**Background**

Hire firms, halls and churches put on small outdoor events, services and corporate shows for a few hundred people. They have nothing to hang loudspeakers from, and only a two-person crew. They need a ground-stacked, self-powered line array speaker that covers a wide audience evenly, bass included.

**Goals**

- Peaks of 110 dB at 20 m; bass down to 45 Hz.
- Sound at least 90 degrees wide.
- Treble source reaching at least 2.1 m above the ground, to clear standing heads. Whole stack no taller than 2.7 m, for marquees.
- Angle between neighbouring array cabinets adjustable to at least 8 degrees, in steps of 2.5 degrees or less. The whole array aims from 2 degrees down to 4 degrees up.
- Two people set it up by hand, without tools; a low platform is allowed. Cabinets of one kind interchange in any order.

**Constraints**

- Array cabinets at most 35 kg each, bass cabinets at most 75 kg.
- Every cabinet passes an 800 mm door.
- The stack stands a 250 N push at 2 m height, at any aim. In wind it will be strapped down.
- Joints between cabinets hold five times their working load.
- 120 V supply, at most two 20 A circuits. Music duty: on average an eighth of full power, a third in the bass.
- Showers; up to 35 °C. Electrical safety to UL 62368-1.
- Existing cables: locking 20 A mains and three-pole XLR. Each panel socket needs a 24 mm hole and two screws at 19 x 24 mm.
- 300 systems a year. Factory cost at most USD 9,000 a system.
- The maker is a loudspeaker cabinet works. It has no power-electronics engineers, and USD 150,000 for tooling.

---

**How many boxes, and how high**

The mass limits rule out one tall column, so the array is a stack of alike elements on bass cabinets. I take subwoofers 590 mm apart in height and elements 300 mm apart. Two subwoofers and four elements put the top of the treble mouth at 2.36 m and the tips of the steel tongues at 2.42 m. Three elements reach only 2.06 m, under the 2.1 m asked; five stand 2.72 m, over the limit.

I expect peaks of about 136 dB at 1 m from one subwoofer and 130 dB from one element. At 20 m that falls by 26 dB, so a single subwoofer gives 110 dB, with nothing in hand. Two give 116 dB, as do four elements.

**Two woofers and a horn in a doorway's width**

Each element has two 10-inch woofers beside a central waveguide. Twelve-inch woofers, about 315 mm across, lose: two frames, a 94 mm horn opening, 15 mm sides and the pin knobs come to 803 mm before any gaps. With 260 mm frames the cabinet is 670 mm wide, and 719 mm over the knobs.

The woofers' centres are 370 mm apart. At the 800 Hz crossover the wavelength is 429 mm, so they would cancel at asin(214/370) = 35 degrees off axis, inside the coverage. Plywood phase plates cover the cones' outer parts and bring the sources to about 240 mm apart. The null moves to 63 degrees.

**A flat wave from a round driver**

The treble has to leave as a tall strip, in step from top to bottom. A plain fan 280 mm long and 228 mm high makes the edge path 22 mm longer than the centre, a full wavelength at 15 kHz. The waveguide instead forks its passage twice, evenly, into four paths of like length. They end in a slot of 34 x 228 mm and a flare of 100 degrees. The mouth is 244 mm high, 81% of the element pitch, so the stacked mouths act nearly as one source.

**Bass in a liftable box**

One 18-inch woofer fills the front above a floor vent of 329 cm². With 165 litres and about 0.41 m effective vent length, tuning is 343/2π × √(0.0329/(0.165 × 0.41)) = 38 Hz. Two dividers split the vent and stiffen its roof. The back lies 50 mm inside the shell, whose rim guards fins, sockets and rigging.

**Hinge at the front, link at the back**

Each element tapers 5 degrees at top and bottom, so neighbours can close up by 10 degrees. Loose splay bars would be simple, but they get lost and need sorting. Here everything stays on the cabinet.

A steel post of 15 x 30 mm runs down each front corner. Its 7 mm tongue enters an 8.5 mm fork above, and a bevel lets the fork come down 3 mm aside. The fork's foot is rounded about the pin and rests in a saddle, so the holes line up when the cabinet is set down. An 8 mm ball-lock pin each side makes the hinge.

At the back, a swinging link enters the next cabinet's spine and takes a third pin. Holes on a 575 mm arc give 0, 1.5, 3, 4.5, 6, 8 and 10 degrees. A rubber bumper stops the tilt at 10.7 degrees. The upper subwoofer's link reaches the lowest element at its 3 degree hole when the array is level, so the same holes aim the array from 3 degrees down to 5 up.

The aiming link is loaded most. Fully curved, the four elements (1,180 N) weigh about 0.37 m behind the hinge; a 250 N push acts 0.8 m above it. The link's lever is 0.45 m, so it carries (436 + 200)/0.45 = 1.4 kN. Five times that is 7 kN. The pins are rated at 28 kN; the M6 pivot, in double shear at about 480 MPa, takes 2 × 20 × 480 = 19 kN. The 1.5 mm gap on each side of the link also bends the pivot; that is still to be worked out, and may call for a thicker bolt.

**Materials for 300 systems**

Moulded shells would shed weight, but a tool for a cabinet this size could take most of the tooling money. The shells are routed plywood, 15 mm in the elements and 18 mm in the subwoofers. Panels locate each other in grooves 5 or 6 mm deep with 0.1 mm play per flank, and the glued shell is sprayed as one.

Mould tools go where shape demands them: handle frames in glass-filled nylon, handle cups in ASA and waveguides in ABS. One waveguide moulding, used twice, makes the whole guide.

Posts are sawn from S355 bar and milled from both sides, so every cut is open to a cutter. Plates and spines are laser-cut and bent, with pin holes finished after bending. Grilles are punched from 1.5 mm steel with webs of at least 2 mm, about half open. Where the rim behind each 10-inch woofer is too narrow for T-nuts, a tapped 4 mm steel ring is bonded on.

**Power, heat and rain**

With no power-electronics staff, the maker buys complete class D modules, as well as drivers, connectors and pins. One connector panel and one processor board serve both kinds of cabinet. Both heat sinks are cut from one extrusion, 128 and 400 mm long. In the element, 36 W × 0.7 K/W gives a 25 K rise; in the subwoofer at a third of full power, 145 W × 0.33 K/W gives 48 K.

A plywood wall separates the electronics from the woofers' air. The incoming earth has its own stud. A folded hood shelters the sockets, foam seals the rear plates, and foam backs the grilles.

**Order of assembly**

1. Fit nuts, rings and cushion to the panels, glue up the shell, then sand and spray it.
2. Bolt on post plates and posts; fit handles, feet and the spine with its link.
3. In an element, pass the compression driver through a woofer hole into its foam cushion. Join the waveguide halves, screw them to the baffle and bolt on the driver.
4. Fit woofers and phase plates, then amplifier and connector panel.
5. Test, and fit the grille.

**Check against the brief**

- Level: to be tested; estimated 116 dB at 20 m.
- Bass to 45 Hz: to be tested; tuned to 38 Hz.
- Width of sound: to be tested; the flare is 100 degrees.
- Treble height: met, 2.36 m straight and 2.27 m at full curve. Stack height: met, 2.42 m.
- Angles: met, 0 to 10 degrees in steps of 2 or less; aim 3 down to 5 up.
- Two people, no tools: met for the joints. The top element's grip bars come to rest 2.24 m up, so the crew needs the platform. To spare them a lift above their shoulders, about 1.4 m up, it must be 2.24 − 1.4 = 0.84 m high, railed except toward the stack, laid so that both reach the side grips and one the rear pin, and tried by two people before release; whether that still counts as low is a question for the buyer.
- Interchange: met by layout; all cabinets of a kind are alike. Not shown for the shells' scatter in width: the forks leave 0.75 mm a side, less the powder, so trial shells must be gauged.
- Mass: to be weighed; estimated 30 kg and just under 65 kg. The subwoofer is still a heavy lift for two, so the crew's trial must include stacking it.
- Door: met, 719 mm.
- Push: to be tested. With the array aimed down, 250 kg acts about 0.23 m behind the front feet, which gives 2,450 × 0.23/2 = 280 N. There are no outriggers, hence the straps in wind.
- Five times working load: the pins and pivot pass in shear, but the pivot's bending is open; screws, T-nuts and glued plywood are to be pull-tested. Where the powder wears off a saddle, the pin takes the weight.
- Supply: to be tested. With the treble limited to 110 W, elements draw about 4 × (1,110/8 + 36)/120 = 5.8 A and subwoofers 2 × (2,000/3 + 145)/120 = 13.5 A before power factor, so each group gets a circuit. The subwoofers need a power factor above 13.5/20 = 0.68, which the modules' supplier must confirm; failing that, each circuit feeds one subwoofer and two elements, 9.7 A before power factor.
- Heat, showers and electrical safety: to be tested. On a 35 °C day the subwoofer's fins could reach 83 °C. That burns at a touch, so before release a perforated guard must cover the bare fins, clear of the metal; the cooling that it costs has to be measured. The model still lacks both this guard and the crew's railed platform.
- Existing cables: met, with standard sockets in 24 mm holes, screws at 19 x 24 mm.
- Cost and tooling: not costed; parts and tools must be priced against USD 9,000 a system and USD 150,000 before release. Plywood shells, bought modules and the shared panel, board, extrusion and waveguide moulding serve them.

design.py (build123d, millimetres) builds the pieces and their assembly, and ends with product, the parts list, where each made piece names the folder of its shop programs. Its other words: bodies: what moves as one, the first standing still; joins: how the copies of a body hold; joints: a tree, each at 0 in the pose drawn; after: joints that move first; holds_by: the pair that keeps a setting, or hand, or load; stops: copies that meet at the end of a range; cables: drawn only; order: each copy with the way it comes from, and how far; show: about six seconds of the product at work; comes_out: pulls right out; yearly: how many are made in a year; spec: the ratings, loads, sizes and flows of such a product. Part 1 of 2:

FILE: design.py
"""Ground-stacked powered line array: four wedge elements on two 18-inch subwoofers."""
from math import asin, atan2, cos, degrees, dist, hypot, radians, sin, sqrt, tan

from build123d import *


# All cabinets. Each is drawn about its mid-height, with its front at y = 0.
WIDTH = 670
SHELL_Y = 33  # the wood begins 3 behind the steel posts, clear of the post below at full splay
BAFFLE_Y = 60
HOUSING = 6  # depth of the grooves and rebates in the sides
PLAY = 0.1  # for glue, on each flank of a groove
BAY_DEEP = 70  # amplifier compartment
PILOT = 2.8  # for 4 mm screws in plywood
CORNER = 8  # of routed windows
SEAL, SEAL_FITTED = 3, 2  # closed-cell foam under handles and rear plates, and the depth of its seat

# Array element
EL_PITCH, EL_HIGH, EL_DEEP, EL_PLY = 300, 294, 545, 15
TAPER = 5  # of top and bottom
CUT_Y, CUT_ANGLE = 475, 30  # the lower rear corner is cut off
EL_GROOVE = 5  # in top and bottom
EL_BRACE_Y, EL_BAY_Z = 355, 14
EL_WINDOW, EL_WINDOW_X = (200, 140), 190  # in the brace
WOOFER_X, WOOFER_RELIEF = 185, 90  # top and bottom are relieved so wide for the woofers' frames
PORT_LEG, PORT_LONG, PORT_PLY = 76, 80, 6  # four corner ducts, 116 cm2 in all, tune 41 litres to about 77 Hz
RING_FLATS, RING_T = 246, 4  # tapped steel ring behind each woofer
PHASE_EDGE, PHASE_ROOM = 35, (112, 9)  # a phase plate reaches so far past the cone's axis; radius and depth of its hollow
CUSHION, CUSHION_LIP = (108, 134, 10), 6  # bore, outside and thickness of the ring that beds the compression driver; its shoulder
NUT_COVER = (96, 122, 9)
BUMPER, BUMPER_IN = (470, 20, 3), 2  # rubber strip under the bottom, so far from its rear edge
EL_SPAN = WIDTH - 2 * (EL_PLY - HOUSING)
EL_WALL_Y = EL_DEEP - BAY_DEEP - 2 * EL_PLY
EL_INSIDE = WIDTH / 2 - EL_PLY

# Subwoofer
SUB_PITCH, SUB_HIGH, SUB_DEEP, SUB_PLY = 590, 587, 730, 18
VENT_HIGH, VENT_LONG = 55, 300  # tunes about 165 litres to 38 Hz
DIVIDER_X = 140  # vent dividers, and the plain bands of the grille
SUB_BRACE_Y, SUB_RAIL, SUB_BAY_HIGH, SUB_PAD_Z = 500, 45, 155, 185
SUB_RIM, RIM_NOTCH = 50, 100  # the back lies so deep in the shell, which guards fins, hood and spine; gap in that rim for the link
FOOT_D, FOOT_HIGH, FOOT_SEAT = 60, 10, 7  # the feet nest in the top of the cabinet below
FEET = [(-270, 675), (270, 675)]
BAR_FOOT, BAR_FOOT_PITCH, BAR_FEET = (110, 22), 70, [(-255, 44), (255, 44)]  # on the front edge: aimed down, the stack stands on a slope of 11 degrees
SUB_SPAN = WIDTH - 2 * (SUB_PLY - HOUSING)
SUB_INSIDE = SUB_HIGH / 2 - SUB_PLY
SUB_BACK_Y = SUB_DEEP - SUB_RIM  # outer face
SUB_WALL_Y = SUB_BACK_Y - BAY_DEEP - 2 * SUB_PLY
SHELF_Z = VENT_HIGH - SUB_INSIDE  # underside of the vent's roof
SUB_WOOFER_Z = (SUB_INSIDE + SHELF_Z + SUB_PLY) / 2

# Standard driver faces: cut-out, bolt circle, screws, thread; then frame's diameter, its thickness, depth, motor
WOOFER_10 = dict(cut=232, pcd=245, count=8, m=5, across=260, rim=8, deep=105, motor=110)
WOOFER_18 = dict(cut=420, pcd=440, count=8, m=6, across=460, rim=12, deep=205, motor=220)
THROAT, DRIVER_PCD = 38, 102  # 1.5-inch driver face, four M6
DRIVER_D, DRIVER_LONG, WASHER_T = 115, 55, 1.6
TEE_NUTS = {4: (15, 1.1, 8), 6: (19, 1.3, 12)}  # flange, sheet, height
TEE_HOLE = {4: 5.3, 6: 7.7}  # a drive fit for the barrel

# Waveguide
GUIDE_LONG, GUIDE_WALL, GUIDE_DRAFT = 280, 3, 1
SLOT_W, SLOT_H, MOUTH_W, COVERAGE = 34, 228, 98, 100  # the fan widens on to a mouth 244 high, 81% of the pitch
FORK_Y, DUCT_Y, DUCT_W, NECK = (255, 155), 175, 16, (8, 14)  # the two forks; the straight ducts between them; half heights at throat and first fork
ISLAND_Y, ISLAND_W, ISLAND_WALL = 75, 46, 2.2  # where the outer islands are widest
GUIDE_FLANGE, GUIDE_FACE, GUIDE_EAR = (106, 250), 4.4, (178, 36)  # front flange, thickness of both end flanges, ears
GUIDE_SEAT, GUIDE_SEAM = 90, 4  # square driver flange; thickness of the seam flanges
LIMITER_D, LIMITER_LONG, LIMITER_HOLE = 9, 4, 9.1  # steel sleeves, 0.1 shorter than the driver flange is thick: the washers nip it, then bear on them
GUIDE_OPENING = (94, 234)
GUIDE_SCREWS = [(x, z) for x in (-76, 76) for z in (-108, 108)]
SEAM_EDGE, SEAM_SCREWS = [(-2, 115), (45, 115), (170, 82), (278, 34)], [(50, 107), (130, 84), (215, 53)]
GASKET, GASKET_FITTED = 4, 2.4
SPACER_D, SPACER_LONG = 8, 3  # under the drafted ears; they set the gasket's squeeze

# Handles: flange and opening (wide, high, corner), rise of the flange's arched ends, screws in one quarter, bar (high, off centre), depth of the cup, place on the side
EL_HANDLE = dict(flange=(165, 203, 14), opening=(112, 154, 24), arch=15, screws=[(0, 92.5), (68, 77), (73.5, 20)], bar=(32, 0), deep=52, at=(238, 0))
SUB_HANDLE = dict(flange=(180, 220, 60), opening=(126, 172, 38), arch=0, screws=[(0, 101), (72, 79), (81, 0)], bar=(28, -16), deep=58, at=(SUB_DEEP / 2, -12))
FRAME_T, BAR_DEEP, CUP_WALL, CUP_LIP, CUP_DRAFT = 3.5, 14, 2.5, 8, 6

# Grilles: hole, pitch along a row, pitch of the rows
GRILLE_T, GRILLE_W, GRILLE_RETURN, BACKING_T = 1.5, 637, 32, 3
EL_MESH, SUB_MESH = (6, 8, 7), (11, 15, 13)
GRILLE_SCREW_X, GRILLE_SLOT = 297, (7.5, 4.5)  # the slots take up the scatter in the shell's width
EL_GRILLE_SCREWS, SUB_GRILLE_SCREWS = (-123, 123), (-260, 0, 260)
EL_BADGE, EL_BADGE_AT = (52, 14), (261, -107)
SUB_BADGE, SUB_BADGE_AT = (50, 22), (0, -245)
BADGE_T = 1
RIB, RIB_WALL, RIB_R = 15, 1.5, 2  # square tubes behind the subwoofer's grille keep it off the cone

# Front rigging
POST_W, POST_DEEP, POST_R = 15, 30, 1.5
PIN_D, PIN_HOLE, PIN_GRIP, PIN_TIP, KNOB_D, KNOB_LONG = 8, 8.2, 20, 8, 16, 18  # the pins pass through 19 of bare steel, at the front and at the rear
PIN_Y, PIN_IN = POST_DEEP / 2, 16  # the pins lie PIN_IN off the joint between two cabinets
POST_BOLTS = (32, 48)  # below that joint
POST_HOLE, BOLT_HOLE = 5.3, 6.2  # for M5 and M6; close, so that cabinets interchange
TONGUE_T, TONGUE_TIP, TONGUE_CORNERS = 7, 13, (5, 12)  # its tip above the pin; radii at front and rear
TONGUE_BEVEL, BEVEL_ANGLE = 2.5, 30  # it finds a fork that comes down 3 aside
FORK_W, FORK_FLOOR = 8.5, 14  # its floor above the pin
SADDLE_R, SADDLE_DEEP, SADDLE_COAT = 16.4, 6, 0.2  # the saddle lies so much under the foot above, for the powder on both
PLATE_T, PLATE_BEND, PLATE_FLANGE, PLATE_BACK, PLATE_TAB = 4, 5, 32, 59, 47  # the tabs reach past the posts' inner bolts
PLATE_END_R = 6  # at full splay an element's plate clears the saddle below, wherever the fork sits on its tongue
SIDE_BOLT_Y, EL_SIDE_BOLTS, SUB_SIDE_BOLTS = 50, (-95, 0, 95), (-195, 0, 195)
WIDE_WASHER = (5.3, 15, 1)  # under M5 heads on plywood, which are tightened to 1.5 Nm
POST_X = WIDTH / 2 - POST_W  # inner face

# Rear rigging: a link swings between the two cheeks of each spine
SPLAYS = (0, 1.5, 3, 4.5, 6, 8, 10)
AIM_DOWN = 3  # with the subwoofer's link the same holes aim the array from 3 degrees down to 5 up
SPLAY_R, SPLAY_FROM = 575, 6  # the holes lie on an arc about the front pins
LINK_T, LINK_R, LINK_PLAY, SHIM_T = 8, 12, 0.5, 1  # the play leaves room for the powder and for the plate's scatter
LINK_SLOT, LINK_SLOT_W = 3, 8.5  # in the subwoofer's link: it takes up the scatter in the feet of a subwoofer above
CHEEK_T, CHEEK_FLANGE, SPINE_X = 4, 40, 32
EL_SPINE = dict(back=EL_DEEP, deep=85, ends=(-87, 92), bolts=(-30, 60), pivot=(588, 80))
SUB_SPINE = dict(back=SUB_BACK_Y, deep=SUB_RIM, ends=(-142, 291.5), bolts=(-120, 130, 250), pivot=(718, 279.5))
STOW_Y = 617  # an element's link is stowed behind the one that comes from below
CHEEK_X = LINK_T / 2 + LINK_PLAY + SHIM_T

# Amplifier and connector panel
BAY_X, BAY_PLATE, BAY_OPENING, BAY_SEAL = 175, (250, 128), (204, 104, CORNER), 6
BAY_SCREWS = [(x, y) for x in (-116, 116) for y in (-46, 46)]
SINK_T, FIN_T, FIN_HIGH, FIN_PITCH, FINS = 6, 3, 32, 12, 18
SUB_SINK_LONG = 400
SUB_SINK_SCREWS = BAY_SCREWS + [(x, y) for x in (-116, 116) for y in (-180, 180)]
MODULE, MODULE_BASE = (150, 90, 48), (184, 96, 3)
MODULE_SCREWS = [(x, y) for x in (-84, 84) for y in (-40, 40)]
PANEL_T, HOOD_LONG, HOOD_ANGLE = 3, 28, 100
D_HOLE, D_PILOT, D_SCREWS = 24, 2.4, [(-9.5, 12), (9.5, -12)]  # D-size face of XLR and locking mains connectors
SOCKETS = {"Mains inlet": (-80, 22), "Mains outlet": (-80, -22), "Signal input": (80, 22), "Signal link": (80, -22)}
BOARD, BOARD_T, STANDOFF = (92, 72), 1.6, 12
BOARD_SCREWS = [(x, y) for x in (-41, 41) for y in (-31, 31)]
BUTTON_AT, LEVEL_AT = (-24, -24), (-34, 14)
LEDS_AT = [(x, -27) for x in (-10, -2, 6)] + [(-37, y) for y in (-7, -13, -19)]  # power, signal, limit; the preset's number
EARTH_AT = [(-57, 22), (-57, -6)]  # a stud for the incoming earth alone, and one for the amplifier's
SIGNAL_PAD, MODULE_PAD = (42, 20), (42, -4)  # first pad of the input and of the amplifier cable
BUSH_D, BUSH_PCD, PAD = 16, 8, (600, 150, 12)
MAINS_D, LEAD_D = 3.4, 2.4  # cores of 2.5 mm2 for the 20 A loop; loudspeaker leads
TAG_T = 0.8  # ring terminals of the earth leads

# A fitted piece's z axis points the way that it comes from.
FRONT, FLIP = Rot(90, 0, 0), Rot(180, 0, 0)
RIGHT, REAR, LEFT = (Rot(0, 0, a) * FRONT for a in (90, 180, -90))
HANDS = ((1, RIGHT), (-1, LEFT))
UP, DOWN = (Align.CENTER, Align.CENTER, Align.MIN), (Align.CENTER, Align.CENTER, Align.MAX)


def slope(angle):
    return tan(radians(angle))


def polar(r, angle):
    return r * cos(radians(angle)), r * sin(radians(angle))


def el_half(y, under=0):
    """Half the element's height at y, so far under the outer face of its top."""
    return EL_HIGH / 2 - y * slope(TAPER) - under / cos(radians(TAPER))


def splay_hole(angle):
    y, z = polar(SPLAY_R, SPLAY_FROM + angle)
    return PIN_Y + y, PIN_IN - EL_PITCH / 2 + z


def bolt_circle(face):
    return [polar(face["pcd"] / 2, 22.5 + k * 360 / face["count"]) for k in range(face["count"])]


def handle_screws(handle):
    return sorted({(i * x, j * y) for x, y in handle["screws"] for i in (-1, 1) for j in (-1, 1)})


def spine_bolts(spine):
    return [(x, z) for x in (-SPINE_X, SPINE_X) for z in spine["bolts"]]


def grown(shape, by):
    w, h, r = shape
    return w + 2 * by, h + 2 * by, r + by


def post_bolts(pitch):
    """Heights of the bolts through a post: two at its upper end, one at the lower."""
    return [pitch / 2 - d for d in POST_BOLTS] + [POST_BOLTS[1] - pitch / 2]


CUT_Z = (EL_DEEP - CUT_Y) * slope(CUT_ANGLE) - el_half(CUT_Y)  # where the back begins
PORT_Z = el_half(BAFFLE_Y + EL_PLY, EL_PLY)  # the corner of a duct, behind the baffle
PORT_SKEW = slope(TAPER) / sqrt(2)  # of a port wall's ends, both ways
PHASE_SCREWS = [(x, z) for x, z in bolt_circle(WOOFER_10) if x > 0]
BAR_FOOT_SCREWS = [(x + k * BAR_FOOT_PITCH / 2, y) for x, y in BAR_FEET for k in (-1, 1)]
MOUTH_Y = -GUIDE_FACE - (MOUTH_W - SLOT_W) / 2 / slope(COVERAGE / 2)
DRIVER_BOLT = DRIVER_PCD / 2 * cos(radians(45))
OUTER_FIELD = (DIVIDER_X + RIB / 2, POST_X - PLATE_FLANGE)  # of the subwoofer's grille, from rib to post plate

# Where a link is pinned: up in the element above, up in the subwoofer above, or stowed in its own spine
EL_LINK_UP = (splay_hole(0)[0], splay_hole(0)[1] + EL_PITCH)
SUB_LINK_AIM = (splay_hole(AIM_DOWN)[0], splay_hole(AIM_DOWN)[1] + (EL_PITCH + SUB_PITCH) / 2)
EL_LINK, SUB_LINK = dist(EL_SPINE["pivot"], EL_LINK_UP), dist(SUB_SPINE["pivot"], SUB_LINK_AIM)
EL_LINK_STOWED = (STOW_Y, EL_SPINE["pivot"][1] - sqrt(EL_LINK ** 2 - (STOW_Y - EL_SPINE["pivot"][0]) ** 2))
SUB_LINK_UP, SUB_LINK_STOWED = ((SUB_SPINE["pivot"][0], SUB_SPINE["pivot"][1] + k * (SUB_LINK + LINK_SLOT / 2)) for k in (1, -1))
EL_SPINE["pins"] = [*map(splay_hole, SPLAYS), EL_LINK_STOWED]
SUB_SPINE["pins"] = [(SUB_LINK_UP[0], SUB_LINK_UP[1] - SUB_PITCH), SUB_LINK_STOWED]


# ---- Plywood shells: glued up, sanded, then sprayed with polyurethane as one

def board(span, y0, y1, thick, start=0, end=0):
    """A panel lying on z = 0. Its ends at y0 and y1 are sawn so many degrees in from square."""
    with BuildPart() as part:
        with BuildSketch(Plane.YZ):
            Polygon((y0, 0), (y1, 0), (y1 - thick * slope(end), thick), (y0 + thick * slope(start), thick), align=None)
        extrude(amount=span / 2, both=True)
    return part.part


def handle_flange(handle, by=0):
    (w, h, r), arch = grown(handle["flange"], by), handle["arch"]
    with BuildSketch() as flange:
        Rectangle(w, h)
        for k in (-1, 1) if arch else ():
            radius = (w * w / 4 + arch * arch) / (2 * arch)
            with Locations((0, k * (h / 2 - radius))):
                Circle(radius, mode=Mode.INTERSECT)
        fillet([v for v in flange.vertices() if abs(v.X) > 1], r)
    return flange.sketch


def side(outline, ply, grooves, handle, bolts):
    """A right side: outer face on z = 0, x toward the back. The cross panels are housed in its inner face."""
    flange = handle_flange(handle, 1)
    with BuildPart() as part:
        with BuildSketch():
            Polygon(*outline, align=None)
        extrude(amount=-ply)
        with BuildSketch(Plane.XY.offset(-ply)):
            add(grooves)
        extrude(amount=HOUSING, mode=Mode.SUBTRACT)
        extrude(Pos(handle["at"]) * flange, amount=FRAME_T, dir=(0, 0, -1), mode=Mode.SUBTRACT)
        for by, depth in ((CUP_LIP + 0.5, FRAME_T + CUP_WALL + SEAL_FITTED), (CUP_WALL + 0.5, ply)):
            with BuildSketch():
                with Locations(handle["at"]):
                    RectangleRounded(*grown(handle["opening"], by))
            extrude(amount=-depth, mode=Mode.SUBTRACT)
        with Locations(handle["at"]), Locations(*handle_screws(handle)):
            Hole(PILOT / 2)
        with Locations(*[(SIDE_BOLT_Y, z) for z in bolts]):
            Hole(POST_HOLE / 2)
    return part.part


def element_outline(front):
    return [(front, -el_half(front)), (CUT_Y, -el_half(CUT_Y)), (EL_DEEP, CUT_Z), (EL_DEEP, el_half(EL_DEEP)), (front, el_half(front))]


def make_element_side_right():
    wide = EL_PLY + 2 * PLAY
    with BuildSketch() as inside:
        Polygon(*element_outline(0), align=None)
        offset(amount=-EL_PLY - PLAY, kind=Kind.INTERSECTION)
    with BuildSketch() as grooves:
        Polygon(*element_outline(SHELL_Y), align=None)
        add(inside.sketch, mode=Mode.SUBTRACT)
        with Locations(*[(y + EL_PLY / 2, 0) for y in (EL_BRACE_Y, EL_WALL_Y)]):
            Rectangle(wide, EL_HIGH)
        with Locations((BAFFLE_Y + EL_PLY / 2, 0)):  # it stops at the ducts
            SlotCenterToCenter(2 * (PORT_Z - PORT_LEG), wide, rotation=90)
    return side(element_outline(SHELL_Y), EL_PLY, grooves.sketch, EL_HANDLE, EL_SIDE_BOLTS)


def make_element_side_left():
    return mirror(make_element_side_right(), Plane.YZ)


def along_taper(y, z=0):
    """Where the cabinet's y lies along its top or bottom, z under the outer face."""
    return (y - SHELL_Y) / cos(radians(TAPER)) + z * slope(TAPER)


def element_lid(rear, end, housed):
    """Top or bottom, grooved for the baffle and for the upright panels that begin at the y values in housed."""
    floor = EL_PLY - EL_GROOVE
    with BuildPart() as part:
        add(board(EL_SPAN, 0, along_taper(rear), EL_PLY, TAPER, end))
        with BuildSketch(Plane.XY.offset(floor)):
            for y in (BAFFLE_Y, *housed):
                y0, y1 = along_taper(y, floor) - PLAY, along_taper(y + EL_PLY, EL_PLY) + PLAY
                with Locations((0, (y0 + y1) / 2)):
                    SlotCenterToCenter(2 * (EL_INSIDE - PORT_LEG) if y == BAFFLE_Y else EL_SPAN, y1 - y0)
            with GridLocations(2 * WOOFER_X, 0, 2, 1):
                Rectangle(WOOFER_RELIEF, 2 * along_taper(BAFFLE_Y + EL_PLY / 2))
        extrude(amount=EL_GROOVE, mode=Mode.SUBTRACT)
    return part.part


def make_element_top():
    return element_lid(EL_DEEP, -TAPER, (EL_BRACE_Y, EL_WALL_Y, EL_DEEP - EL_PLY))


def make_element_bottom():
    return element_lid(CUT_Y, (CUT_ANGLE - TAPER) / 2, (EL_BRACE_Y, EL_WALL_Y))


def make_bumper():
    with BuildPart() as part:
        Box(*BUMPER, align=(Align.CENTER, Align.MAX, Align.MAX))
    return part.part


def make_element_corner():
    return board(EL_SPAN, 0, (EL_DEEP - CUT_Y) / cos(radians(CUT_ANGLE)), EL_PLY, (CUT_ANGLE - TAPER) / 2, (90 - CUT_ANGLE) / 2)


def plate_screws(bay_z, sink_screws):
    """Where the heat sink and the connector panel are screwed to a back."""
    return [(x - BAY_X, bay_z + z) for x, z in sink_screws] + [(x + BAY_X, bay_z + z) for x, z in BAY_SCREWS]


def back(blank, bay_z, sink_screws, spine):
    """A back, outer face on z = 0, with openings for the amplifier and the connector panel."""
    with BuildPart() as part:
        add(blank)
        with BuildSketch():
            with Locations((-BAY_X, bay_z), (BAY_X, bay_z)):
                RectangleRounded(*BAY_OPENING)
            with Locations(*plate_screws(bay_z, sink_screws)):
                Circle(TEE_HOLE[4] / 2)
            with Locations(*spine_bolts(spine)):
                Circle(TEE_HOLE[6] / 2)
        extrude(amount=SUB_PLY, mode=Mode.SUBTRACT)
        with BuildSketch():  # seats of the gaskets
            with Locations((-BAY_X, bay_z), (BAY_X, bay_z)):
                RectangleRounded(*grown(BAY_OPENING, BAY_SEAL + 0.5))
        extrude(amount=SEAL_FITTED, mode=Mode.SUBTRACT)
    return part.part


def make_element_back():
    blank = board(EL_SPAN, CUT_Z, el_half(EL_DEEP, EL_PLY - EL_GROOVE), EL_PLY, (90 - CUT_ANGLE) / 2, -TAPER)
    return back(blank, EL_BAY_Z, BAY_SCREWS, EL_SPINE)


def make_nut_cover():  # it keeps the spine's nuts in place, and out of the mains compartment
    with BuildPart() as part:
        with Locations((0, sum(EL_SPINE["bolts"]) / 2)):
            Box(*NUT_COVER, align=UP)
        with Locations(*spine_bolts(EL_SPINE)):
            Cylinder(TEE_NUTS[6][0] / 2 + 1, 2.5, align=UP, mode=Mode.SUBTRACT)
    return part.part


def element_upright(y):
    """A panel between top and bottom: rear face on z = 0, front face at the cabinet's y."""
    half = el_half(y + EL_PLY, EL_PLY - EL_GROOVE)
    return board(EL_SPAN, -half, half, EL_PLY, -TAPER, -TAPER)


def make_element_baffle():
    with BuildPart() as part:
        add(element_upright(BAFFLE_Y))
        with BuildSketch():
            RectangleRounded(*GUIDE_OPENING, CORNER)
            with Locations(*GUIDE_SCREWS):
                Circle(PILOT / 2)
            with GridLocations(WIDTH, 2 * (PORT_Z + EL_PLY), 2, 2):  # the corners are cut off for the ducts
                RegularPolygon(PORT_LEG + 2 * EL_PLY, 4)
            with GridLocations(2 * WOOFER_X, 0, 2, 1):
                Circle(WOOFER_10["cut"] / 2)
                with Locations(*bolt_circle(WOOFER_10)):
                    Circle(POST_HOLE / 2)
        extrude(amount=EL_PLY, mode=Mode.SUBTRACT)
    return part.part


def port_section():
    half = PORT_LEG / sqrt(2)
    return [(-half, 0), (half, 0), (half + PORT_PLY, PORT_PLY), (-half - PORT_PLY, PORT_PLY)]


def make_port_wall():
    """It lies across a corner and follows the taper. Both ends are skewed to butt on the baffle, so it serves left and right.."""
    with BuildPart() as part:
        with BuildSketch(Plane.XZ):
            Polygon(*port_section(), align=None)
        extrude(amount=PORT_LONG, both=True)
        for k in (-1, 1):
            split(bisect_by=Plane((0, k * PORT_LONG / 2, 0), z_dir=(PORT_SKEW, -k, -PORT_SKEW)))
    return part.part


def make_nut_ring():  # bonded behind the baffle, whose rim is too narrow for tee nuts
    with BuildPart() as part:
        with BuildSketch():
            RegularPolygon(RING_FLATS / 2, 8, major_radius=False, rotation=22.5)
            Circle(WOOFER_10["cut"] / 2, mode=Mode.SUBTRACT)
        extrude(amount=RING_T)
        with Locations(*bolt_circle(WOOFER_10)):
            Hole(WOOFER_10["m"] / 2)
    return part.part

def make_phase_plate():
    """It covers a cone's outer part. The two woofers then sound from 240 apart, not 370, and up to the crossover
    at 800 Hz they cancel nowhere within the coverage.."""
    with BuildPart() as part:
        Cylinder(WOOFER_10["across"] / 2, EL_PLY, align=UP)
        Cylinder(*PHASE_ROOM, align=UP, mode=Mode.SUBTRACT)
        split(bisect_by=Plane.YZ.offset(-PHASE_EDGE))
        with Locations(*PHASE_SCREWS):
            Hole(POST_HOLE / 2)
    return part.part


def make_element_brace():  # its middle hole carries the compression driver, in a cushion
    _, seat, deep = CUSHION
    with BuildPart() as part:
        add(element_upright(EL_BRACE_Y))
        with BuildSketch():
            Circle(seat / 2 - CUSHION_LIP)
            with GridLocations(2 * EL_WINDOW_X, 0, 2, 1):
                RectangleRounded(*EL_WINDOW, 30)
        extrude(amount=EL_PLY, mode=Mode.SUBTRACT)
        with Locations((0, 0, EL_PLY)):
            Hole(seat / 2, deep)
    return part.part


def make_driver_cushion():  # firm closed-cell foam, which the driver squeezes by a quarter
    return make_ring(*CUSHION)


def make_element_bay_wall():
    with BuildPart() as part:
        add(element_upright(EL_WALL_Y))
        Hole(BUSH_D / 2)
    return part.part


def sub_outline(rear):
    return [(SHELL_Y, -SUB_HIGH / 2), (rear, -SUB_HIGH / 2), (rear, SUB_HIGH / 2), (SHELL_Y, SUB_HIGH / 2)]


def make_sub_side_right():
    wide, bay = SUB_PLY + 2 * PLAY, (SUB_BAY_HIGH + SUB_PLY) / 2
    with BuildSketch() as grooves:
        with Locations((SUB_DEEP / 2, 0)), GridLocations(0, SUB_HIGH, 1, 2):
            Rectangle(SUB_DEEP, 2 * (SUB_PLY + PLAY))
        for y, z0, z1 in ((BAFFLE_Y, SHELF_Z, SUB_INSIDE), (SUB_BRACE_Y, -SUB_INSIDE, SUB_INSIDE), (SUB_BACK_Y - SUB_PLY, -SUB_INSIDE, SUB_INSIDE), (SUB_WALL_Y, -bay, bay)):
            with Locations((y + SUB_PLY / 2, z0)):
                Rectangle(wide, z1 - z0, align=(Align.CENTER, Align.MIN))
        for y0, y1, z in ((BAFFLE_Y, BAFFLE_Y + VENT_LONG, SHELF_Z + SUB_PLY / 2), *[(SUB_WALL_Y, SUB_BACK_Y - SUB_PLY, z) for z in (-bay, bay)]):
            with Locations(((y0 + y1) / 2, z)):
                SlotCenterToCenter(y1 - y0, wide)
    with BuildPart() as part:
        add(side(sub_outline(SUB_DEEP), SUB_PLY, grooves.sketch, SUB_HANDLE, SUB_SIDE_BOLTS))
        with Locations((BAFFLE_Y / 2, 0, -POST_W)):  # seat of the post plate
            Box(BAFFLE_Y, SUB_HIGH, SUB_PLY - POST_W, align=DOWN, mode=Mode.SUBTRACT)
    return part.part


def make_sub_side_left():
    return mirror(make_sub_side_right(), Plane.YZ)


def sub_level(y0, y1, housed):
    """A level panel with its grooved face on z = 0; upright panels begin at the y values in housed."""
    with BuildPart() as part:
        add(board(SUB_SPAN, y0, y1, SUB_PLY).moved(Pos(0, 0, -SUB_PLY)))
        with Locations(*[(0, y + SUB_PLY / 2) for y in housed]):
            Box(SUB_SPAN, SUB_PLY + 2 * PLAY, HOUSING, align=DOWN, mode=Mode.SUBTRACT)
    return part.part


def sub_lid(housed):
    """Top or bottom; its rim is notched for the link."""
    with BuildPart() as part:
        add(sub_level(SHELL_Y, SUB_DEEP, (*housed, SUB_BRACE_Y, SUB_BACK_Y - SUB_PLY)))
        with BuildSketch():
            with Locations((0, SUB_DEEP)):
                RectangleRounded(RIM_NOTCH + 2 * CORNER, 2 * SUB_RIM, CORNER)
        extrude(amount=-SUB_PLY, mode=Mode.SUBTRACT)
    return part.part


def make_sub_top():  # the front seats are 1 deeper, so that a subwoofer above stands on the posts and its rear feet
    with BuildPart() as part:
        add(sub_lid([BAFFLE_Y]))
        with Locations(*[(x, y, -SUB_PLY) for x, y in FEET]):
            Cylinder(FOOT_D / 2 + 2, FOOT_SEAT, align=UP, mode=Mode.SUBTRACT)
        with BuildSketch(Plane.XY.offset(-SUB_PLY)):
            with Locations(*[(x, y - CORNER) for x, y in BAR_FEET]):
                RectangleRounded(BAR_FOOT[0] + 6, BAR_FOOT[1] + 2 * CORNER + 5, CORNER)
        extrude(amount=FOOT_SEAT + 1, mode=Mode.SUBTRACT)
    return part.part


def divider_grooves(z):
    with BuildPart() as part:
        with BuildSketch(Plane.XY.offset(z)):
            with Locations(*[(x, BAFFLE_Y + VENT_LONG / 2) for x in (-DIVIDER_X, DIVIDER_X)]):
                SlotCenterToCenter(VENT_LONG, SUB_PLY + 2 * PLAY, rotation=90)
        extrude(amount=HOUSING)
    return part.part


def make_sub_bottom():
    with BuildPart() as part:
        add(sub_lid([]))
        add(divider_grooves(-HOUSING), mode=Mode.SUBTRACT)
        with Locations(*FEET, *BAR_FOOT_SCREWS):
            Hole(3.4 / 2)
    return part.part


def make_sub_vent_shelf():
    with BuildPart() as part:
        add(sub_level(BAFFLE_Y, BAFFLE_Y + VENT_LONG, (BAFFLE_Y,)))
        add(divider_grooves(-SUB_PLY), mode=Mode.SUBTRACT)
    return part.part


def make_sub_vent_divider():
    return board(VENT_LONG, -HOUSING, VENT_HIGH + HOUSING, SUB_PLY)


def make_sub_bay_floor():  # a second one is the compartment's roof
    return sub_level(SUB_WALL_Y, SUB_BACK_Y - SUB_PLY, (SUB_WALL_Y,))


def sub_upright(floor, roof=SUB_INSIDE):
    """A panel that is housed in the level panels at these two heights."""
    return board(SUB_SPAN, floor - HOUSING, roof + HOUSING, SUB_PLY)


def make_sub_baffle():
    with BuildPart() as part:
        add(sub_upright(SHELF_Z + SUB_PLY))
        with Locations((0, SUB_WOOFER_Z)):
            Hole(WOOFER_18["cut"] / 2)
            with Locations(*bolt_circle(WOOFER_18)):
                Hole(TEE_HOLE[6] / 2)
    return part.part


def make_sub_brace():
    w, h = (SUB_SPAN - 3 * SUB_RAIL) / 2 - HOUSING, SUB_INSIDE - 1.5 * SUB_RAIL
    with BuildPart() as part:
        add(sub_upright(-SUB_INSIDE))
        with BuildSketch():
            with GridLocations(w + SUB_RAIL, h + SUB_RAIL, 2, 2):
                RectangleRounded(w, h, 40)
        extrude(amount=SUB_PLY, mode=Mode.SUBTRACT)
    return part.part


def make_sub_bay_wall():
    with BuildPart() as part:
        add(sub_upright(-SUB_BAY_HIGH / 2, SUB_BAY_HIGH / 2))
        Hole(BUSH_D / 2)
    return part.part


def make_sub_back():
    return back(sub_upright(-SUB_INSIDE), 0, SUB_SINK_SCREWS, SUB_SPINE)


def make_damping_pad():
    with BuildPart() as part:
        Box(*PAD, align=UP)
        Hole(BUSH_D)
    return part.part


# ---- Handles

def handle_frame(handle):
    """Flange and grip bar in one moulding. The bar is a ribbed channel, open to the back."""
    (high, off), wide, flange = handle["bar"], handle["opening"][0], handle_flange(handle)
    with BuildPart() as part:
        with BuildSketch():
            add(flange)
            RectangleRounded(*handle["opening"], mode=Mode.SUBTRACT)
            with Locations((0, off)):
                Rectangle(wide, high)
        extrude(amount=FRAME_T, taper=1)
        with BuildSketch():
            with Locations((0, off)):
                RectangleRounded(wide - 5, high, 5)
        extrude(amount=-BAR_DEEP, taper=2)
        with BuildSketch(Plane.XY.offset(-BAR_DEEP)):
            with Locations((0, off)), GridLocations((wide - 9) / 3, 0, 3, 1):
                RectangleRounded((wide - 9) / 3 - 2, high - 6, 2)
        extrude(amount=BAR_DEEP, taper=1, mode=Mode.SUBTRACT)
        with Locations(*[(x, y, FRAME_T) for x, y in handle_screws(handle)]):
            CounterSinkHole(2.2, 4, counter_sink_angle=90)
    return part.part


def scoop(shape, deep, radius):
    with BuildPart() as part:
        with BuildSketch():
            RectangleRounded(*shape)
        extrude(amount=-deep, taper=CUP_DRAFT)
        fillet(part.faces().sort_by(Axis.Z)[0].edges(), radius)
    return part.part


def cup_room(handle):
    return scoop(handle["opening"], handle["deep"] - CUP_WALL, handle["opening"][2] - 8)


def handle_cup(handle):
    """Closes the cabinet behind the frame, which presses its lip onto a gasket."""
    with BuildPart() as part:
        add(scoop(grown(handle["opening"], CUP_WALL), handle["deep"], handle["opening"][2] - 8 + CUP_WALL))
        with BuildSketch():
            RectangleRounded(*grown(handle["opening"], CUP_LIP))
        extrude(amount=-CUP_WALL, taper=1)
        add(cup_room(handle), mode=Mode.SUBTRACT)
    return part.part


def make_element_handle_frame():
    return handle_frame(EL_HANDLE)


def make_element_handle_cup():
    return handle_cup(EL_HANDLE)


def make_sub_handle_frame():
    return handle_frame(SUB_HANDLE)


def make_sub_handle_cup():
    return handle_cup(SUB_HANDLE)


def seal(opening, inner, outer):
    """A foam frame that lies from inner to outer round an opening.."""
    with BuildPart() as part:
        with BuildSketch():
            RectangleRounded(*grown(opening, outer))
            RectangleRounded(*grown(opening, inner), mode=Mode.SUBTRACT)
        extrude(amount=SEAL)
    return part.part


def make_element_handle_gasket():
    return seal(EL_HANDLE["opening"], CUP_WALL + 0.5, CUP_LIP)


def make_sub_handle_gasket():
    return seal(SUB_HANDLE["opening"], CUP_WALL + 0.5, CUP_LIP)


# ---- Waveguide: two like halves, parted on x = 0 and cemented
# The passage forks twice, each time evenly, so four paths of one length reach the slot and the wave leaves it flat.

def mirrored(upper):
    """An outline from its upper half."""
    return [(x, -z) for x, z in reversed(upper) if z] + upper


def islands(inset, corner):
    """What lies between the paths: one island behind the first fork, two behind the second."""
    (first, second), z = FORK_Y, SLOT_H / 4
    outlines = [mirrored([(0, 0), (second, z - DUCT_W / 2), (DUCT_Y, z - DUCT_W / 2), (first, 0)])]
    outlines += [[(0, k * z), (ISLAND_Y, k * z + ISLAND_W / 2), (second, k * z), (ISLAND_Y, k * z - ISLAND_W / 2)] for k in (-1, 1)]
    with BuildSketch() as sketch:
        for points in outlines:
            Polygon(*reversed(points), align=None)
        if inset:
            offset(amount=-inset, kind=Kind.INTERSECTION)
        fillet(sketch.vertices(), corner)
    return sketch.sketch


def guide_body(wall):
    """Half the sound passage, grown by wall: a round throat, a flat fan, then the flare."""
    w, duct, front = SLOT_W / 2 + wall, (SLOT_H / 2 + DUCT_W) / 2, MOUTH_Y - 1
    knee = wall * slope(COVERAGE / 4) - GUIDE_FACE
    mouth = SLOT_H / 2 + (SLOT_H / 2 - duct) * (-GUIDE_FACE - front) / (FORK_Y[1] + GUIDE_FACE)
    between = islands(0, 0.6)
    with BuildPart() as part:
        with BuildSketch(Plane.YZ):
            Polygon(*reversed(mirrored([(front, mouth), (FORK_Y[1], duct), (DUCT_Y, duct), (FORK_Y[0], NECK[1]), (GUIDE_LONG + 1, NECK[0])])), align=None)
            if wall:
                offset(amount=wall, kind=Kind.INTERSECTION)
        extrude(amount=MOUTH_W / 2 + wall, dir=(1, 0, 0), taper=GUIDE_DRAFT)
        with BuildSketch():
            Polygon((0, front), (w + (knee - front) * slope(COVERAGE / 2), front), (w, knee), (w, GUIDE_LONG), (0, GUIDE_LONG), align=None)
        extrude(amount=SLOT_H, both=True, mode=Mode.INTERSECT)
        with BuildSketch():
            Polygon((0, GUIDE_LONG), (0, FORK_Y[0]), (NECK[1] - 1 + wall, FORK_Y[0]), (THROAT / 2 + wall, GUIDE_LONG), align=None)
        add(revolve(axis=Axis.Y, mode=Mode.PRIVATE).split(Plane.YZ))
        split(bisect_by=Plane((0, MOUTH_Y, 0), z_dir=(-slope(GUIDE_DRAFT / 2), 1, 0)))
        if not wall:
            with BuildSketch(Plane.YZ.offset(w + 1)):
                add(between)
            extrude(amount=-w - 2, taper=GUIDE_DRAFT / 2, mode=Mode.SUBTRACT)
    return part.part


def guide_outline():
    """Half the front flange, with its two ears; they stand clear of the woofers."""
    (w, h), (ear_w, ear_h) = GUIDE_FLANGE, GUIDE_EAR
    lean = slope(GUIDE_DRAFT) * ear_w / 2
    return mirrored([(w / 2, h / 2 - ear_h - 10), (ear_w / 2, h / 2 - ear_h + 10), (ear_w / 2, h / 2 - lean), (0, h / 2)])


def make_waveguide_half(drilled=True):
    reach, draft = GUIDE_EAR[0] / 2, slope(GUIDE_DRAFT / 2)
    hollows, face = islands(ISLAND_WALL, 1), SLOT_W / 2 + GUIDE_WALL
    with BuildPart() as flange:
        with BuildSketch(Plane.XZ):
            Polygon(*guide_outline(), align=None)
        extrude(amount=GUIDE_FACE)
        with BuildSketch():
            Polygon((0, 0), (0, -GUIDE_FACE), (reach, reach * draft - GUIDE_FACE), (reach, -reach * draft), align=None)
        extrude(amount=SLOT_H, both=True, mode=Mode.INTERSECT)
    with BuildPart() as seat:
        with BuildSketch(Plane.YZ):
            with Locations((GUIDE_LONG, 0)):
                Rectangle(2 * GUIDE_FACE, GUIDE_SEAT)
        extrude(amount=GUIDE_SEAT / 2, taper=GUIDE_DRAFT / 2)
        split(bisect_by=Plane.XZ.offset(-GUIDE_LONG))
    with BuildPart() as part:
        add([guide_body(GUIDE_WALL), flange.part, seat.part])
        with BuildSketch(Plane.YZ):  # seam flanges
            Polygon(*reversed(mirrored(SEAM_EDGE)), align=None)
        extrude(amount=GUIDE_SEAM, taper=GUIDE_DRAFT)
        with BuildSketch(Plane.YZ):  # bosses for the other half's screws
            with Locations(*[(y, -z) for y, z in SEAM_SCREWS]):
                Circle(4)
        extrude(amount=11, taper=GUIDE_DRAFT)
        add(guide_body(0), mode=Mode.SUBTRACT)
        with BuildSketch(Plane.YZ.offset(face)):  # the islands are cored from outside
            add(hollows)
        extrude(amount=GUIDE_WALL - face, taper=GUIDE_DRAFT, mode=Mode.SUBTRACT)
        for sign, d in ((1, 3.8), (-1, 2.8)):
            with Locations(*[Pos(0, y, sign * z) * RIGHT for y, z in SEAM_SCREWS]):
                Hole(d / 2, 12)
        with Locations(*[Pos(DRIVER_BOLT, GUIDE_LONG, z) * REAR for z in (-DRIVER_BOLT, DRIVER_BOLT)]):
            Hole(LIMITER_HOLE / 2, 7)
        if drilled:
            with Locations(*[Pos(x, 0, z) * FRONT for x, z in GUIDE_SCREWS if x > 0]):
                Hole(2.25, 6)
    return part.part


def make_waveguide_gasket():
    with BuildPart() as part:
        with BuildSketch():
            Polygon(*guide_outline(), align=None)
            mirror(about=Plane.YZ)
            RectangleRounded(*GUIDE_OPENING, CORNER, mode=Mode.SUBTRACT)
            with Locations(*GUIDE_SCREWS):
                Circle(SPACER_D / 2, mode=Mode.SUBTRACT)
        extrude(amount=GASKET)
    return part.part


# ---- Grilles: front face on z = 0, with top and bottom folded back

def perforation(mesh, high, screws, bands=()):
    """Centres of the staggered holes. Plain metal stays round the screws and along the bands."""
    d, pitch, row = mesh
    rows, columns = int((high / 2 - 7 - d / 2) / row), int((GRILLE_W - 8 - d) / pitch)
    grid = [(i * pitch / 2, j * row) for j in range(-rows, rows + 1) for i in range(-columns, columns + 1) if (i + j) % 2 == 0]
    return [(x, y) for x, y in grid if all(hypot(abs(x) - GRILLE_SCREW_X, y - z) > d / 2 + GRILLE_SLOT[0] / 2 + 2 for z in screws)
            and all(abs(abs(x) - band) > d / 2 for band in bands)]


EL_HOLES = perforation(EL_MESH, EL_HIGH, EL_GRILLE_SCREWS)
SUB_HOLES = perforation(SUB_MESH, SUB_HIGH, SUB_GRILLE_SCREWS, [DIVIDER_X])


def grille(high, taper, d, holes, screws):
    flat = high / 2 - 2 * GRILLE_T * slope(45 + taper / 2)
    slots = [Pos(x, z) * SlotOverall(*GRILLE_SLOT).wire() for x in (-GRILLE_SCREW_X, GRILLE_SCREW_X) for z in screws]
    field = Face(Wire.make_rect(GRILLE_W, 2 * flat), [Wire.make_circle(d / 2, Plane((x, y, 0))) for x, y in holes] + slots)
    with BuildPart() as fold:
        with BuildSketch(Plane.YZ):
            with BuildLine():
                bend = CenterArc((flat, -2 * GRILLE_T), 2 * GRILLE_T, 90, -90 - taper)
                PolarLine(bend @ 1, GRILLE_RETURN - 2 * GRILLE_T, -90 - taper)
                offset(amount=GRILLE_T, side=Side.RIGHT)
            make_face()
        extrude(amount=GRILLE_W / 2, both=True)
        mirror(about=Plane.XZ)
    return Solid.extrude(field, (0, 0, -GRILLE_T)).fuse(*fold.solids(), glue=True)


def make_element_grille():
    return grille(EL_HIGH, TAPER, EL_MESH[0], EL_HOLES, EL_GRILLE_SCREWS)


def make_sub_grille():
    return grille(SUB_HIGH, 0, SUB_MESH[0], SUB_HOLES, SUB_GRILLE_SCREWS)


def make_element_backing():  # open-cell foam against spray; it leaves the post plates' tabs free
    with BuildPart() as part:
        with BuildSketch():
            Rectangle(2 * (POST_X - PLATE_FLANGE) - 2, EL_HIGH - 8)
            Rectangle(GRILLE_W - 2, EL_PITCH - 2 * PLATE_TAB - 20)
        extrude(amount=-BACKING_T)
    return part.part


def make_grille_rib():
    with BuildPart() as part:
        with BuildSketch():
            RectangleRounded(RIB, RIB, RIB_R)
            RectangleRounded(RIB - 2 * RIB_WALL, RIB - 2 * RIB_WALL, RIB_R - RIB_WALL, mode=Mode.SUBTRACT)
        extrude(amount=SUB_HIGH / 2 - 2 * GRILLE_T, both=True)
    return part.part


def backing_strip(wide):
    with BuildPart() as part:
        Box(wide - 2, SUB_HIGH - 8, BACKING_T, align=DOWN)
    return part.part


def make_sub_backing():
    return backing_strip(2 * DIVIDER_X - RIB)


def make_sub_outer_backing():
    return backing_strip(OUTER_FIELD[1] - OUTER_FIELD[0])


def badge(size):
    with BuildPart() as part:
        with BuildSketch():
            RectangleRounded(*size, 3)
        extrude(amount=BADGE_T)
    return part.part


def make_element_badge():
    return badge(EL_BADGE)


def make_sub_badge():
    return badge(SUB_BADGE)


# ---- Rigging

def post(pitch):
    """Steel bar down a front corner. Its forked foot is rounded about the pin and lies in the saddle of the post below,
    so a cabinet that is set down centres itself with the holes in line. The hole under the saddle parks a pin."""
    low, high, tip = PIN_IN - pitch / 2, pitch / 2 + PIN_IN, pitch / 2 + PIN_IN + TONGUE_TIP
    edge, run = TONGUE_T / 2 - TONGUE_BEVEL, TONGUE_BEVEL / slope(BEVEL_ANGLE)
    with BuildPart() as tongue:
        with BuildSketch(Plane.YZ) as outline:
            with Locations((0, tip)):
                Rectangle(POST_DEEP, 2 * PIN_IN, align=(Align.CENTER, Align.MAX))
            for k, r in zip((-1, 1), TONGUE_CORNERS):
                fillet(outline.vertices().sort_by_distance((k * POST_DEEP / 2, tip))[0], r)
        extrude(amount=TONGUE_T / 2, both=True)
        for k in (-1, 1):
            split(bisect_by=Plane((k * edge, 0, tip), z_dir=(-k * run, 0, -TONGUE_BEVEL)))
    with BuildPart() as part:
        with BuildSketch():
            RectangleRounded(POST_W, POST_DEEP, POST_R)
        extrude(amount=pitch, both=True)
        with BuildSketch(Plane.YZ):
            with Locations((0, low)):
                Circle(PIN_IN)
                Rectangle(2 * PIN_IN, pitch - PIN_IN + SADDLE_DEEP, align=(Align.CENTER, Align.MIN))
            with Locations((0, pitch / 2 + SADDLE_R - SADDLE_COAT)):
                Circle(SADDLE_R, mode=Mode.SUBTRACT)
        extrude(amount=POST_W, both=True, mode=Mode.INTERSECT)
        add(tongue.part)
        with Locations((0, 0, low + FORK_FLOOR)):
            Box(FORK_W, POST_DEEP, 2 * PIN_IN, align=DOWN, mode=Mode.SUBTRACT)
        with Locations(Plane.YZ):
            with Locations((0, low), (0, -low), (0, high)):
                Hole(PIN_HOLE / 2)
            with Locations(*[(0, z) for z in post_bolts(pitch)]):
                Hole(POST_HOLE / 2)
    return part.part


def make_element_post():
    return post(EL_PITCH)


def make_sub_post():
    return post(SUB_PITCH)

def angle_section(t, radius, long, short):
    """Section of a bent angle: outer corner on the origin, legs along +x and +y."""
    with BuildSketch() as section:
        Polygon((0, 0), (long, 0), (long, t), (t, t), (t, short), (0, short), align=None)
        fillet(section.vertices().sort_by_distance((t, t))[0], radius)
        fillet(section.vertices().sort_by_distance((0, 0))[0], radius + t)
    return section.sketch


def plate_ends(pitch):
    """Half lengths of a post plate: behind the post, and inside the shell."""
    return pitch / 2 - 8.5, pitch / 2 - 26


def bent_plate(pitch, tabs):
    """Ties a post to the side and carries the grille."""
    end, inner = plate_ends(pitch)
    with BuildPart() as part:
        extrude(angle_section(PLATE_T, PLATE_BEND, PLATE_BACK - GRILLE_T, PLATE_FLANGE), amount=end, both=True)
        with Locations(*[(SHELL_Y - 2 - GRILLE_T + 20, 0, k * (inner + 20)) for k in (-1, 1)]):
            Box(40, 40, 40, mode=Mode.SUBTRACT)
        if tabs:  # the woofer passes between them
            Box(5 * PLATE_T, 2 * PLATE_FLANGE, 2 * (end - PLATE_TAB), mode=Mode.SUBTRACT)
            levels = part.edges().filter_by(Axis.Y).group_by(Axis.Z)
            fillet([levels[k].sort_by(Axis.X)[-1] for k in (0, -1)], PLATE_END_R)  # rear corners of both ends
    return part.part


def post_plate(pitch, side_bolts, grille_screws, tabs):
    with BuildPart() as part:
        add(bent_plate(pitch, tabs))
        with Locations(Plane.XZ):
            with Locations(*[(PIN_Y - GRILLE_T, k * (pitch / 2 - PIN_IN)) for k in (-1, 1)]):
                Hole(PIN_HOLE / 2, PLATE_T + 1)
            with Locations(*[(y - GRILLE_T, z) for y, z in plate_taps(pitch, side_bolts)]):
                Hole(2.5, PLATE_T + 1)
        with Locations(Plane.YZ), Locations(*[(POST_X - GRILLE_SCREW_X, z) for z in grille_screws]):
            Hole(2, PLATE_T)
    return part.part


def plate_taps(pitch, side_bolts):
    return [(PIN_Y, k * (pitch / 2 - d)) for k in (-1, 1) for d in POST_BOLTS] + [(SIDE_BOLT_Y, z) for z in side_bolts]


def make_element_post_plate():
    return post_plate(EL_PITCH, EL_SIDE_BOLTS, EL_GRILLE_SCREWS, tabs=True)


def make_sub_post_plate():
    return post_plate(SUB_PITCH, SUB_SIDE_BOLTS, SUB_GRILLE_SCREWS, tabs=False)


def cheek(spine):
    """The right cheek of a spine, in the cabinet's axes from the middle of its back.."""
    low, high = spine["ends"]
    with BuildPart() as part:
        extrude(angle_section(CHEEK_T, CHEEK_T, CHEEK_FLANGE, spine["deep"]).moved(Pos(CHEEK_X, 0, low)), amount=high - low, dir=(0, 0, 1))
        fillet(part.edges().filter_by(Axis.X).group_by(Axis.Y)[-1], 6)
        for d, places in ((PIN_HOLE, spine["pins"]), (BOLT_HOLE, [spine["pivot"]])):
            with Locations(Plane.YZ), Locations(*[(y - spine["back"], z) for y, z in places]):
                Hole(d / 2)
        with Locations(Plane.XZ), Locations(*[(SPINE_X, z) for z in spine["bolts"]]):
            Hole(3.3)
    return part.part


def make_spine_right():
    return cheek(EL_SPINE)


def make_spine_left():
    return mirror(make_spine_right(), Plane.YZ)


def make_sub_spine_right():
    return cheek(SUB_SPINE)


def make_sub_spine_left():
    return mirror(make_sub_spine_right(), Plane.YZ)


def link(long, slot):
    """It swings about the origin, and takes its pin so far along x.."""
    with BuildPart() as part:
        with BuildSketch():
            with Locations(((long + slot) / 2, 0)):
                SlotCenterToCenter(long + slot, 2 * LINK_R)
            with Locations((long + slot / 2, 0)):
                SlotCenterToCenter(slot, LINK_SLOT_W, mode=Mode.SUBTRACT) if slot else Circle(PIN_HOLE / 2, mode=Mode.SUBTRACT)
        extrude(amount=LINK_T)
        Hole(BOLT_HOLE / 2)
    return part.part


def make_splay_link():
    return link(EL_LINK, 0)


def make_sub_link():
    return link(SUB_LINK, LINK_SLOT)


# ---- Amplifier bay: the plates lie on the back at z = 0.

def sink_section():
    half = BAY_PLATE[0] / 2
    with BuildSketch() as section:
        Rectangle(2 * half, SINK_T, align=(Align.CENTER, Align.MIN))
        with GridLocations(FIN_PITCH, 0, FINS, 1):
            Rectangle(FIN_T, SINK_T + FIN_HIGH, align=(Align.CENTER, Align.MIN))
        fillet([v for v in section.vertices() if v.Y > 1], 1)
    return section.sketch


def heat_sink(long, screws):
    with BuildPart() as part:
        extrude(Plane.XZ * sink_section(), amount=long / 2, both=True)
        with Locations(*screws):
            Hole(2.25)
        with Locations(*MODULE_SCREWS):
            Hole(2)
    return part.part


def make_heat_sink():  # about 0.7 K/W; with the treble held to its driver's 110 W, an eighth of full power warms it by 25 K
    return heat_sink(BAY_PLATE[1], BAY_SCREWS)


def make_sub_heat_sink():
    return heat_sink(SUB_SINK_LONG, SUB_SINK_SCREWS)


def make_bay_gasket():
    return seal(BAY_OPENING, 0.5, BAY_SEAL)


def panel_holes():
    """Diameter and place of each hole in the connector panel."""
    holes = [(D_HOLE, p) for p in SOCKETS.values()] + [(D_PILOT, (x + u, y + v)) for x, y in SOCKETS.values() for u, v in D_SCREWS]
    holes += [(4.5, p) for p in BAY_SCREWS] + [(4.2, p) for p in BOARD_SCREWS] + [(3.2, p) for p in LEDS_AT]
    return holes + [(4.5, BUTTON_AT), (7.5, LEVEL_AT)] + [(4, p) for p in EARTH_AT]


def make_connector_panel():  # its top edge is a rain hood; the printed foil that seals lamps and button is left off
    wide, high = BAY_PLATE
    with BuildPart() as part:
        with BuildSketch(Plane.YZ):
            with BuildLine():
                Line((-high / 2, 0), (high / 2, 0))
                bend = CenterArc((high / 2, 2 * PANEL_T), 2 * PANEL_T, -90, HOOD_ANGLE)
                PolarLine(bend @ 1, HOOD_LONG, HOOD_ANGLE)
                offset(amount=PANEL_T, side=Side.LEFT)
            make_face()
        extrude(amount=wide / 2, both=True)
        for d, place in panel_holes():
            with Locations(place):
                Hole(d / 2, PANEL_T)
    return part.part


def make_processor_board():
    with BuildPart() as part:
        Box(*BOARD, BOARD_T, align=UP)
        with Locations(*BOARD_SCREWS):
            Hole(1.6)
    return part.part


# ---- Bought parts

def turned(*profile):
    with BuildPart() as part:
        with BuildSketch(Plane.XZ):
            Polygon(*profile, align=None)
        revolve(axis=Axis.Z)
    return part.part


def make_screw(d, long, head, high):
    """Button or pan head machine screw."""
    with BuildPart() as part:
        add(turned((0, -long), (d / 2, -long), (d / 2, 0), (head / 2, 0), (head / 2, 0.2 * high), (0.42 * head, 0.6 * high), (0.28 * head, high), (0, high)))
        with BuildSketch(Plane.XY.offset(high)):
            RegularPolygon(0.36 * d, 6)
        extrude(amount=-0.6 * high, mode=Mode.SUBTRACT)
    return part.part


def recessed(screw, d, top):
    with BuildPart() as part:
        add(screw)
        with Locations((0, 0, top)), PolarLocations(0, 2, angular_range=180):
            Box(d, d / 5, d / 3, align=DOWN, mode=Mode.SUBTRACT)
    return part.part


def make_tapping_screw(d, long):
    r, high = 0.95 * d, 0.8 * d
    return recessed(turned((0, -long), (0.1 * d, -long), (d / 2, 0.8 * d - long), (d / 2, 0), (r, 0), (r, 0.6 * high), (0.65 * r, high), (0, high)), d, high)


def make_wood_screw(d, long):
    return recessed(turned((0, -long), (d / 2, 1.2 * d - long), (d / 2, -d / 2), (d, 0), (0, 0)), d, 0)


def make_ring(bore, outside, high):
    return turned((bore / 2, 0), (outside / 2, 0), (outside / 2, high), (bore / 2, high))


def make_rod(d, z0, z1):
    return turned((0, z0), (d / 2, z0), (d / 2, z1), (0, z1))


def make_lock_nut(d, flats, high, collar):
    with BuildPart() as part:
        with BuildSketch():
            RegularPolygon(flats / 2, 6, major_radius=False)
        extrude(amount=high)
        Cylinder(0.45 * flats, collar, align=UP)
        Hole(d / 2)
    return part.part


def make_tee_nut(m):  # without the prongs that bite into the wood
    (flange, t, high), r = TEE_NUTS[m], TEE_HOLE[m] / 2
    return turned((m / 2, t - high), (r, t - high), (r, 0), (flange / 2, 0), (flange / 2, t), (m / 2, t))


def make_lock_pin():
    """Shank of a ball-lock pin; its shoulder seats on z = 0."""
    r, tip = PIN_D / 2, -PIN_GRIP - PIN_TIP  # the two balls that lock it behind its grip are left sunk
    return turned((0, tip), (r - 1.2, tip), (r, tip + 1.2), (r, 0), (6, 0), (6, 2.5), (0, 2.5))


def make_pin_knob():
    r, top = KNOB_D / 2, 2.5 + KNOB_LONG
    return turned((0, 2.5), (r - 1, 2.5), (r - 1, 6), (r - 3, 8), (r - 3, top - 7), (r, top - 5), (r, top - 1), (r - 1, top), (3.5, top), (3.5, top + 4), (0, top + 4))


def make_woofer_frame(cut, pcd, count, m, across, rim, deep, motor):
    """Basket on its gasket at z = 0, with motor and two terminal tabs."""
    r, waist = cut / 2 - 3, -0.65 * deep
    with BuildPart() as part:
        add(turned((0, -deep), (motor / 2 - 6, -deep), (motor / 2, 6 - deep), (motor / 2, waist), (r, -4), (r, rim), (r - 4, rim), (r - 4, -3), (motor / 2 - 3, waist + 4), (0, waist + 4)))
        with PolarLocations((r + motor / 2) / 2, 6), Locations((0, 0, waist / 2)):  # windows behind the cone
            Box(0.4 * r, 0.5 * r, -0.55 * waist, mode=Mode.SUBTRACT)
        with BuildSketch():
            Circle(across / 2)
            Circle(r - 1, mode=Mode.SUBTRACT)
            with Locations(*bolt_circle(dict(pcd=pcd, count=count))):
                Circle(m / 2 + 0.4, mode=Mode.SUBTRACT)
        extrude(amount=rim)
        with Locations(*[(x, motor / 2, waist - 8) for x in (-8, 8)]):
            Box(6, 24, 1)
    return part.part


def make_woofer_cone(cut, rim, deep, motor, **_):
    """Surround, cone and dust cap."""
    r, roll, neck, low = cut / 2 - 7, 0.07 * cut, motor / 4 + 8, -0.45 * deep
    with BuildPart() as part:
        with BuildSketch(Plane.XZ):
            with BuildLine():
                for z in (0, 1):
                    ThreePointArc((r, rim - 3 + z), (r - roll / 2, rim - 3 + 0.35 * roll + z), (r - roll, rim - 3 + z))
                    Line((r - roll, rim - 3 + z), (neck, low + z))
                    ThreePointArc((neck, low + z), (neck / 2, low + 0.3 * neck + z), (0, low + 0.4 * neck + z))
                Line((r, rim - 3), (r, rim - 2))
                Line((0, low + 0.4 * neck), (0, low + 0.4 * neck + 1))
            make_face()
        revolve(axis=Axis.Z)
    return part.part


def make_compression_driver():
    r = DRIVER_D / 2
    with BuildPart() as part:
        add(turned((THROAT / 2, 0), (r, 0), (r, DRIVER_LONG - 6), (r - 6, DRIVER_LONG), (0, DRIVER_LONG), (0, 20), (THROAT / 2 - 3, 20)))
        with GridLocations(2 * DRIVER_BOLT, 2 * DRIVER_BOLT, 2, 2):
            Cylinder(3, 14, align=UP, mode=Mode.SUBTRACT)
        with Locations((-10, 0, DRIVER_LONG), (10, 0, DRIVER_LONG)):
            Box(6, 1, 8, align=UP)
    return part.part
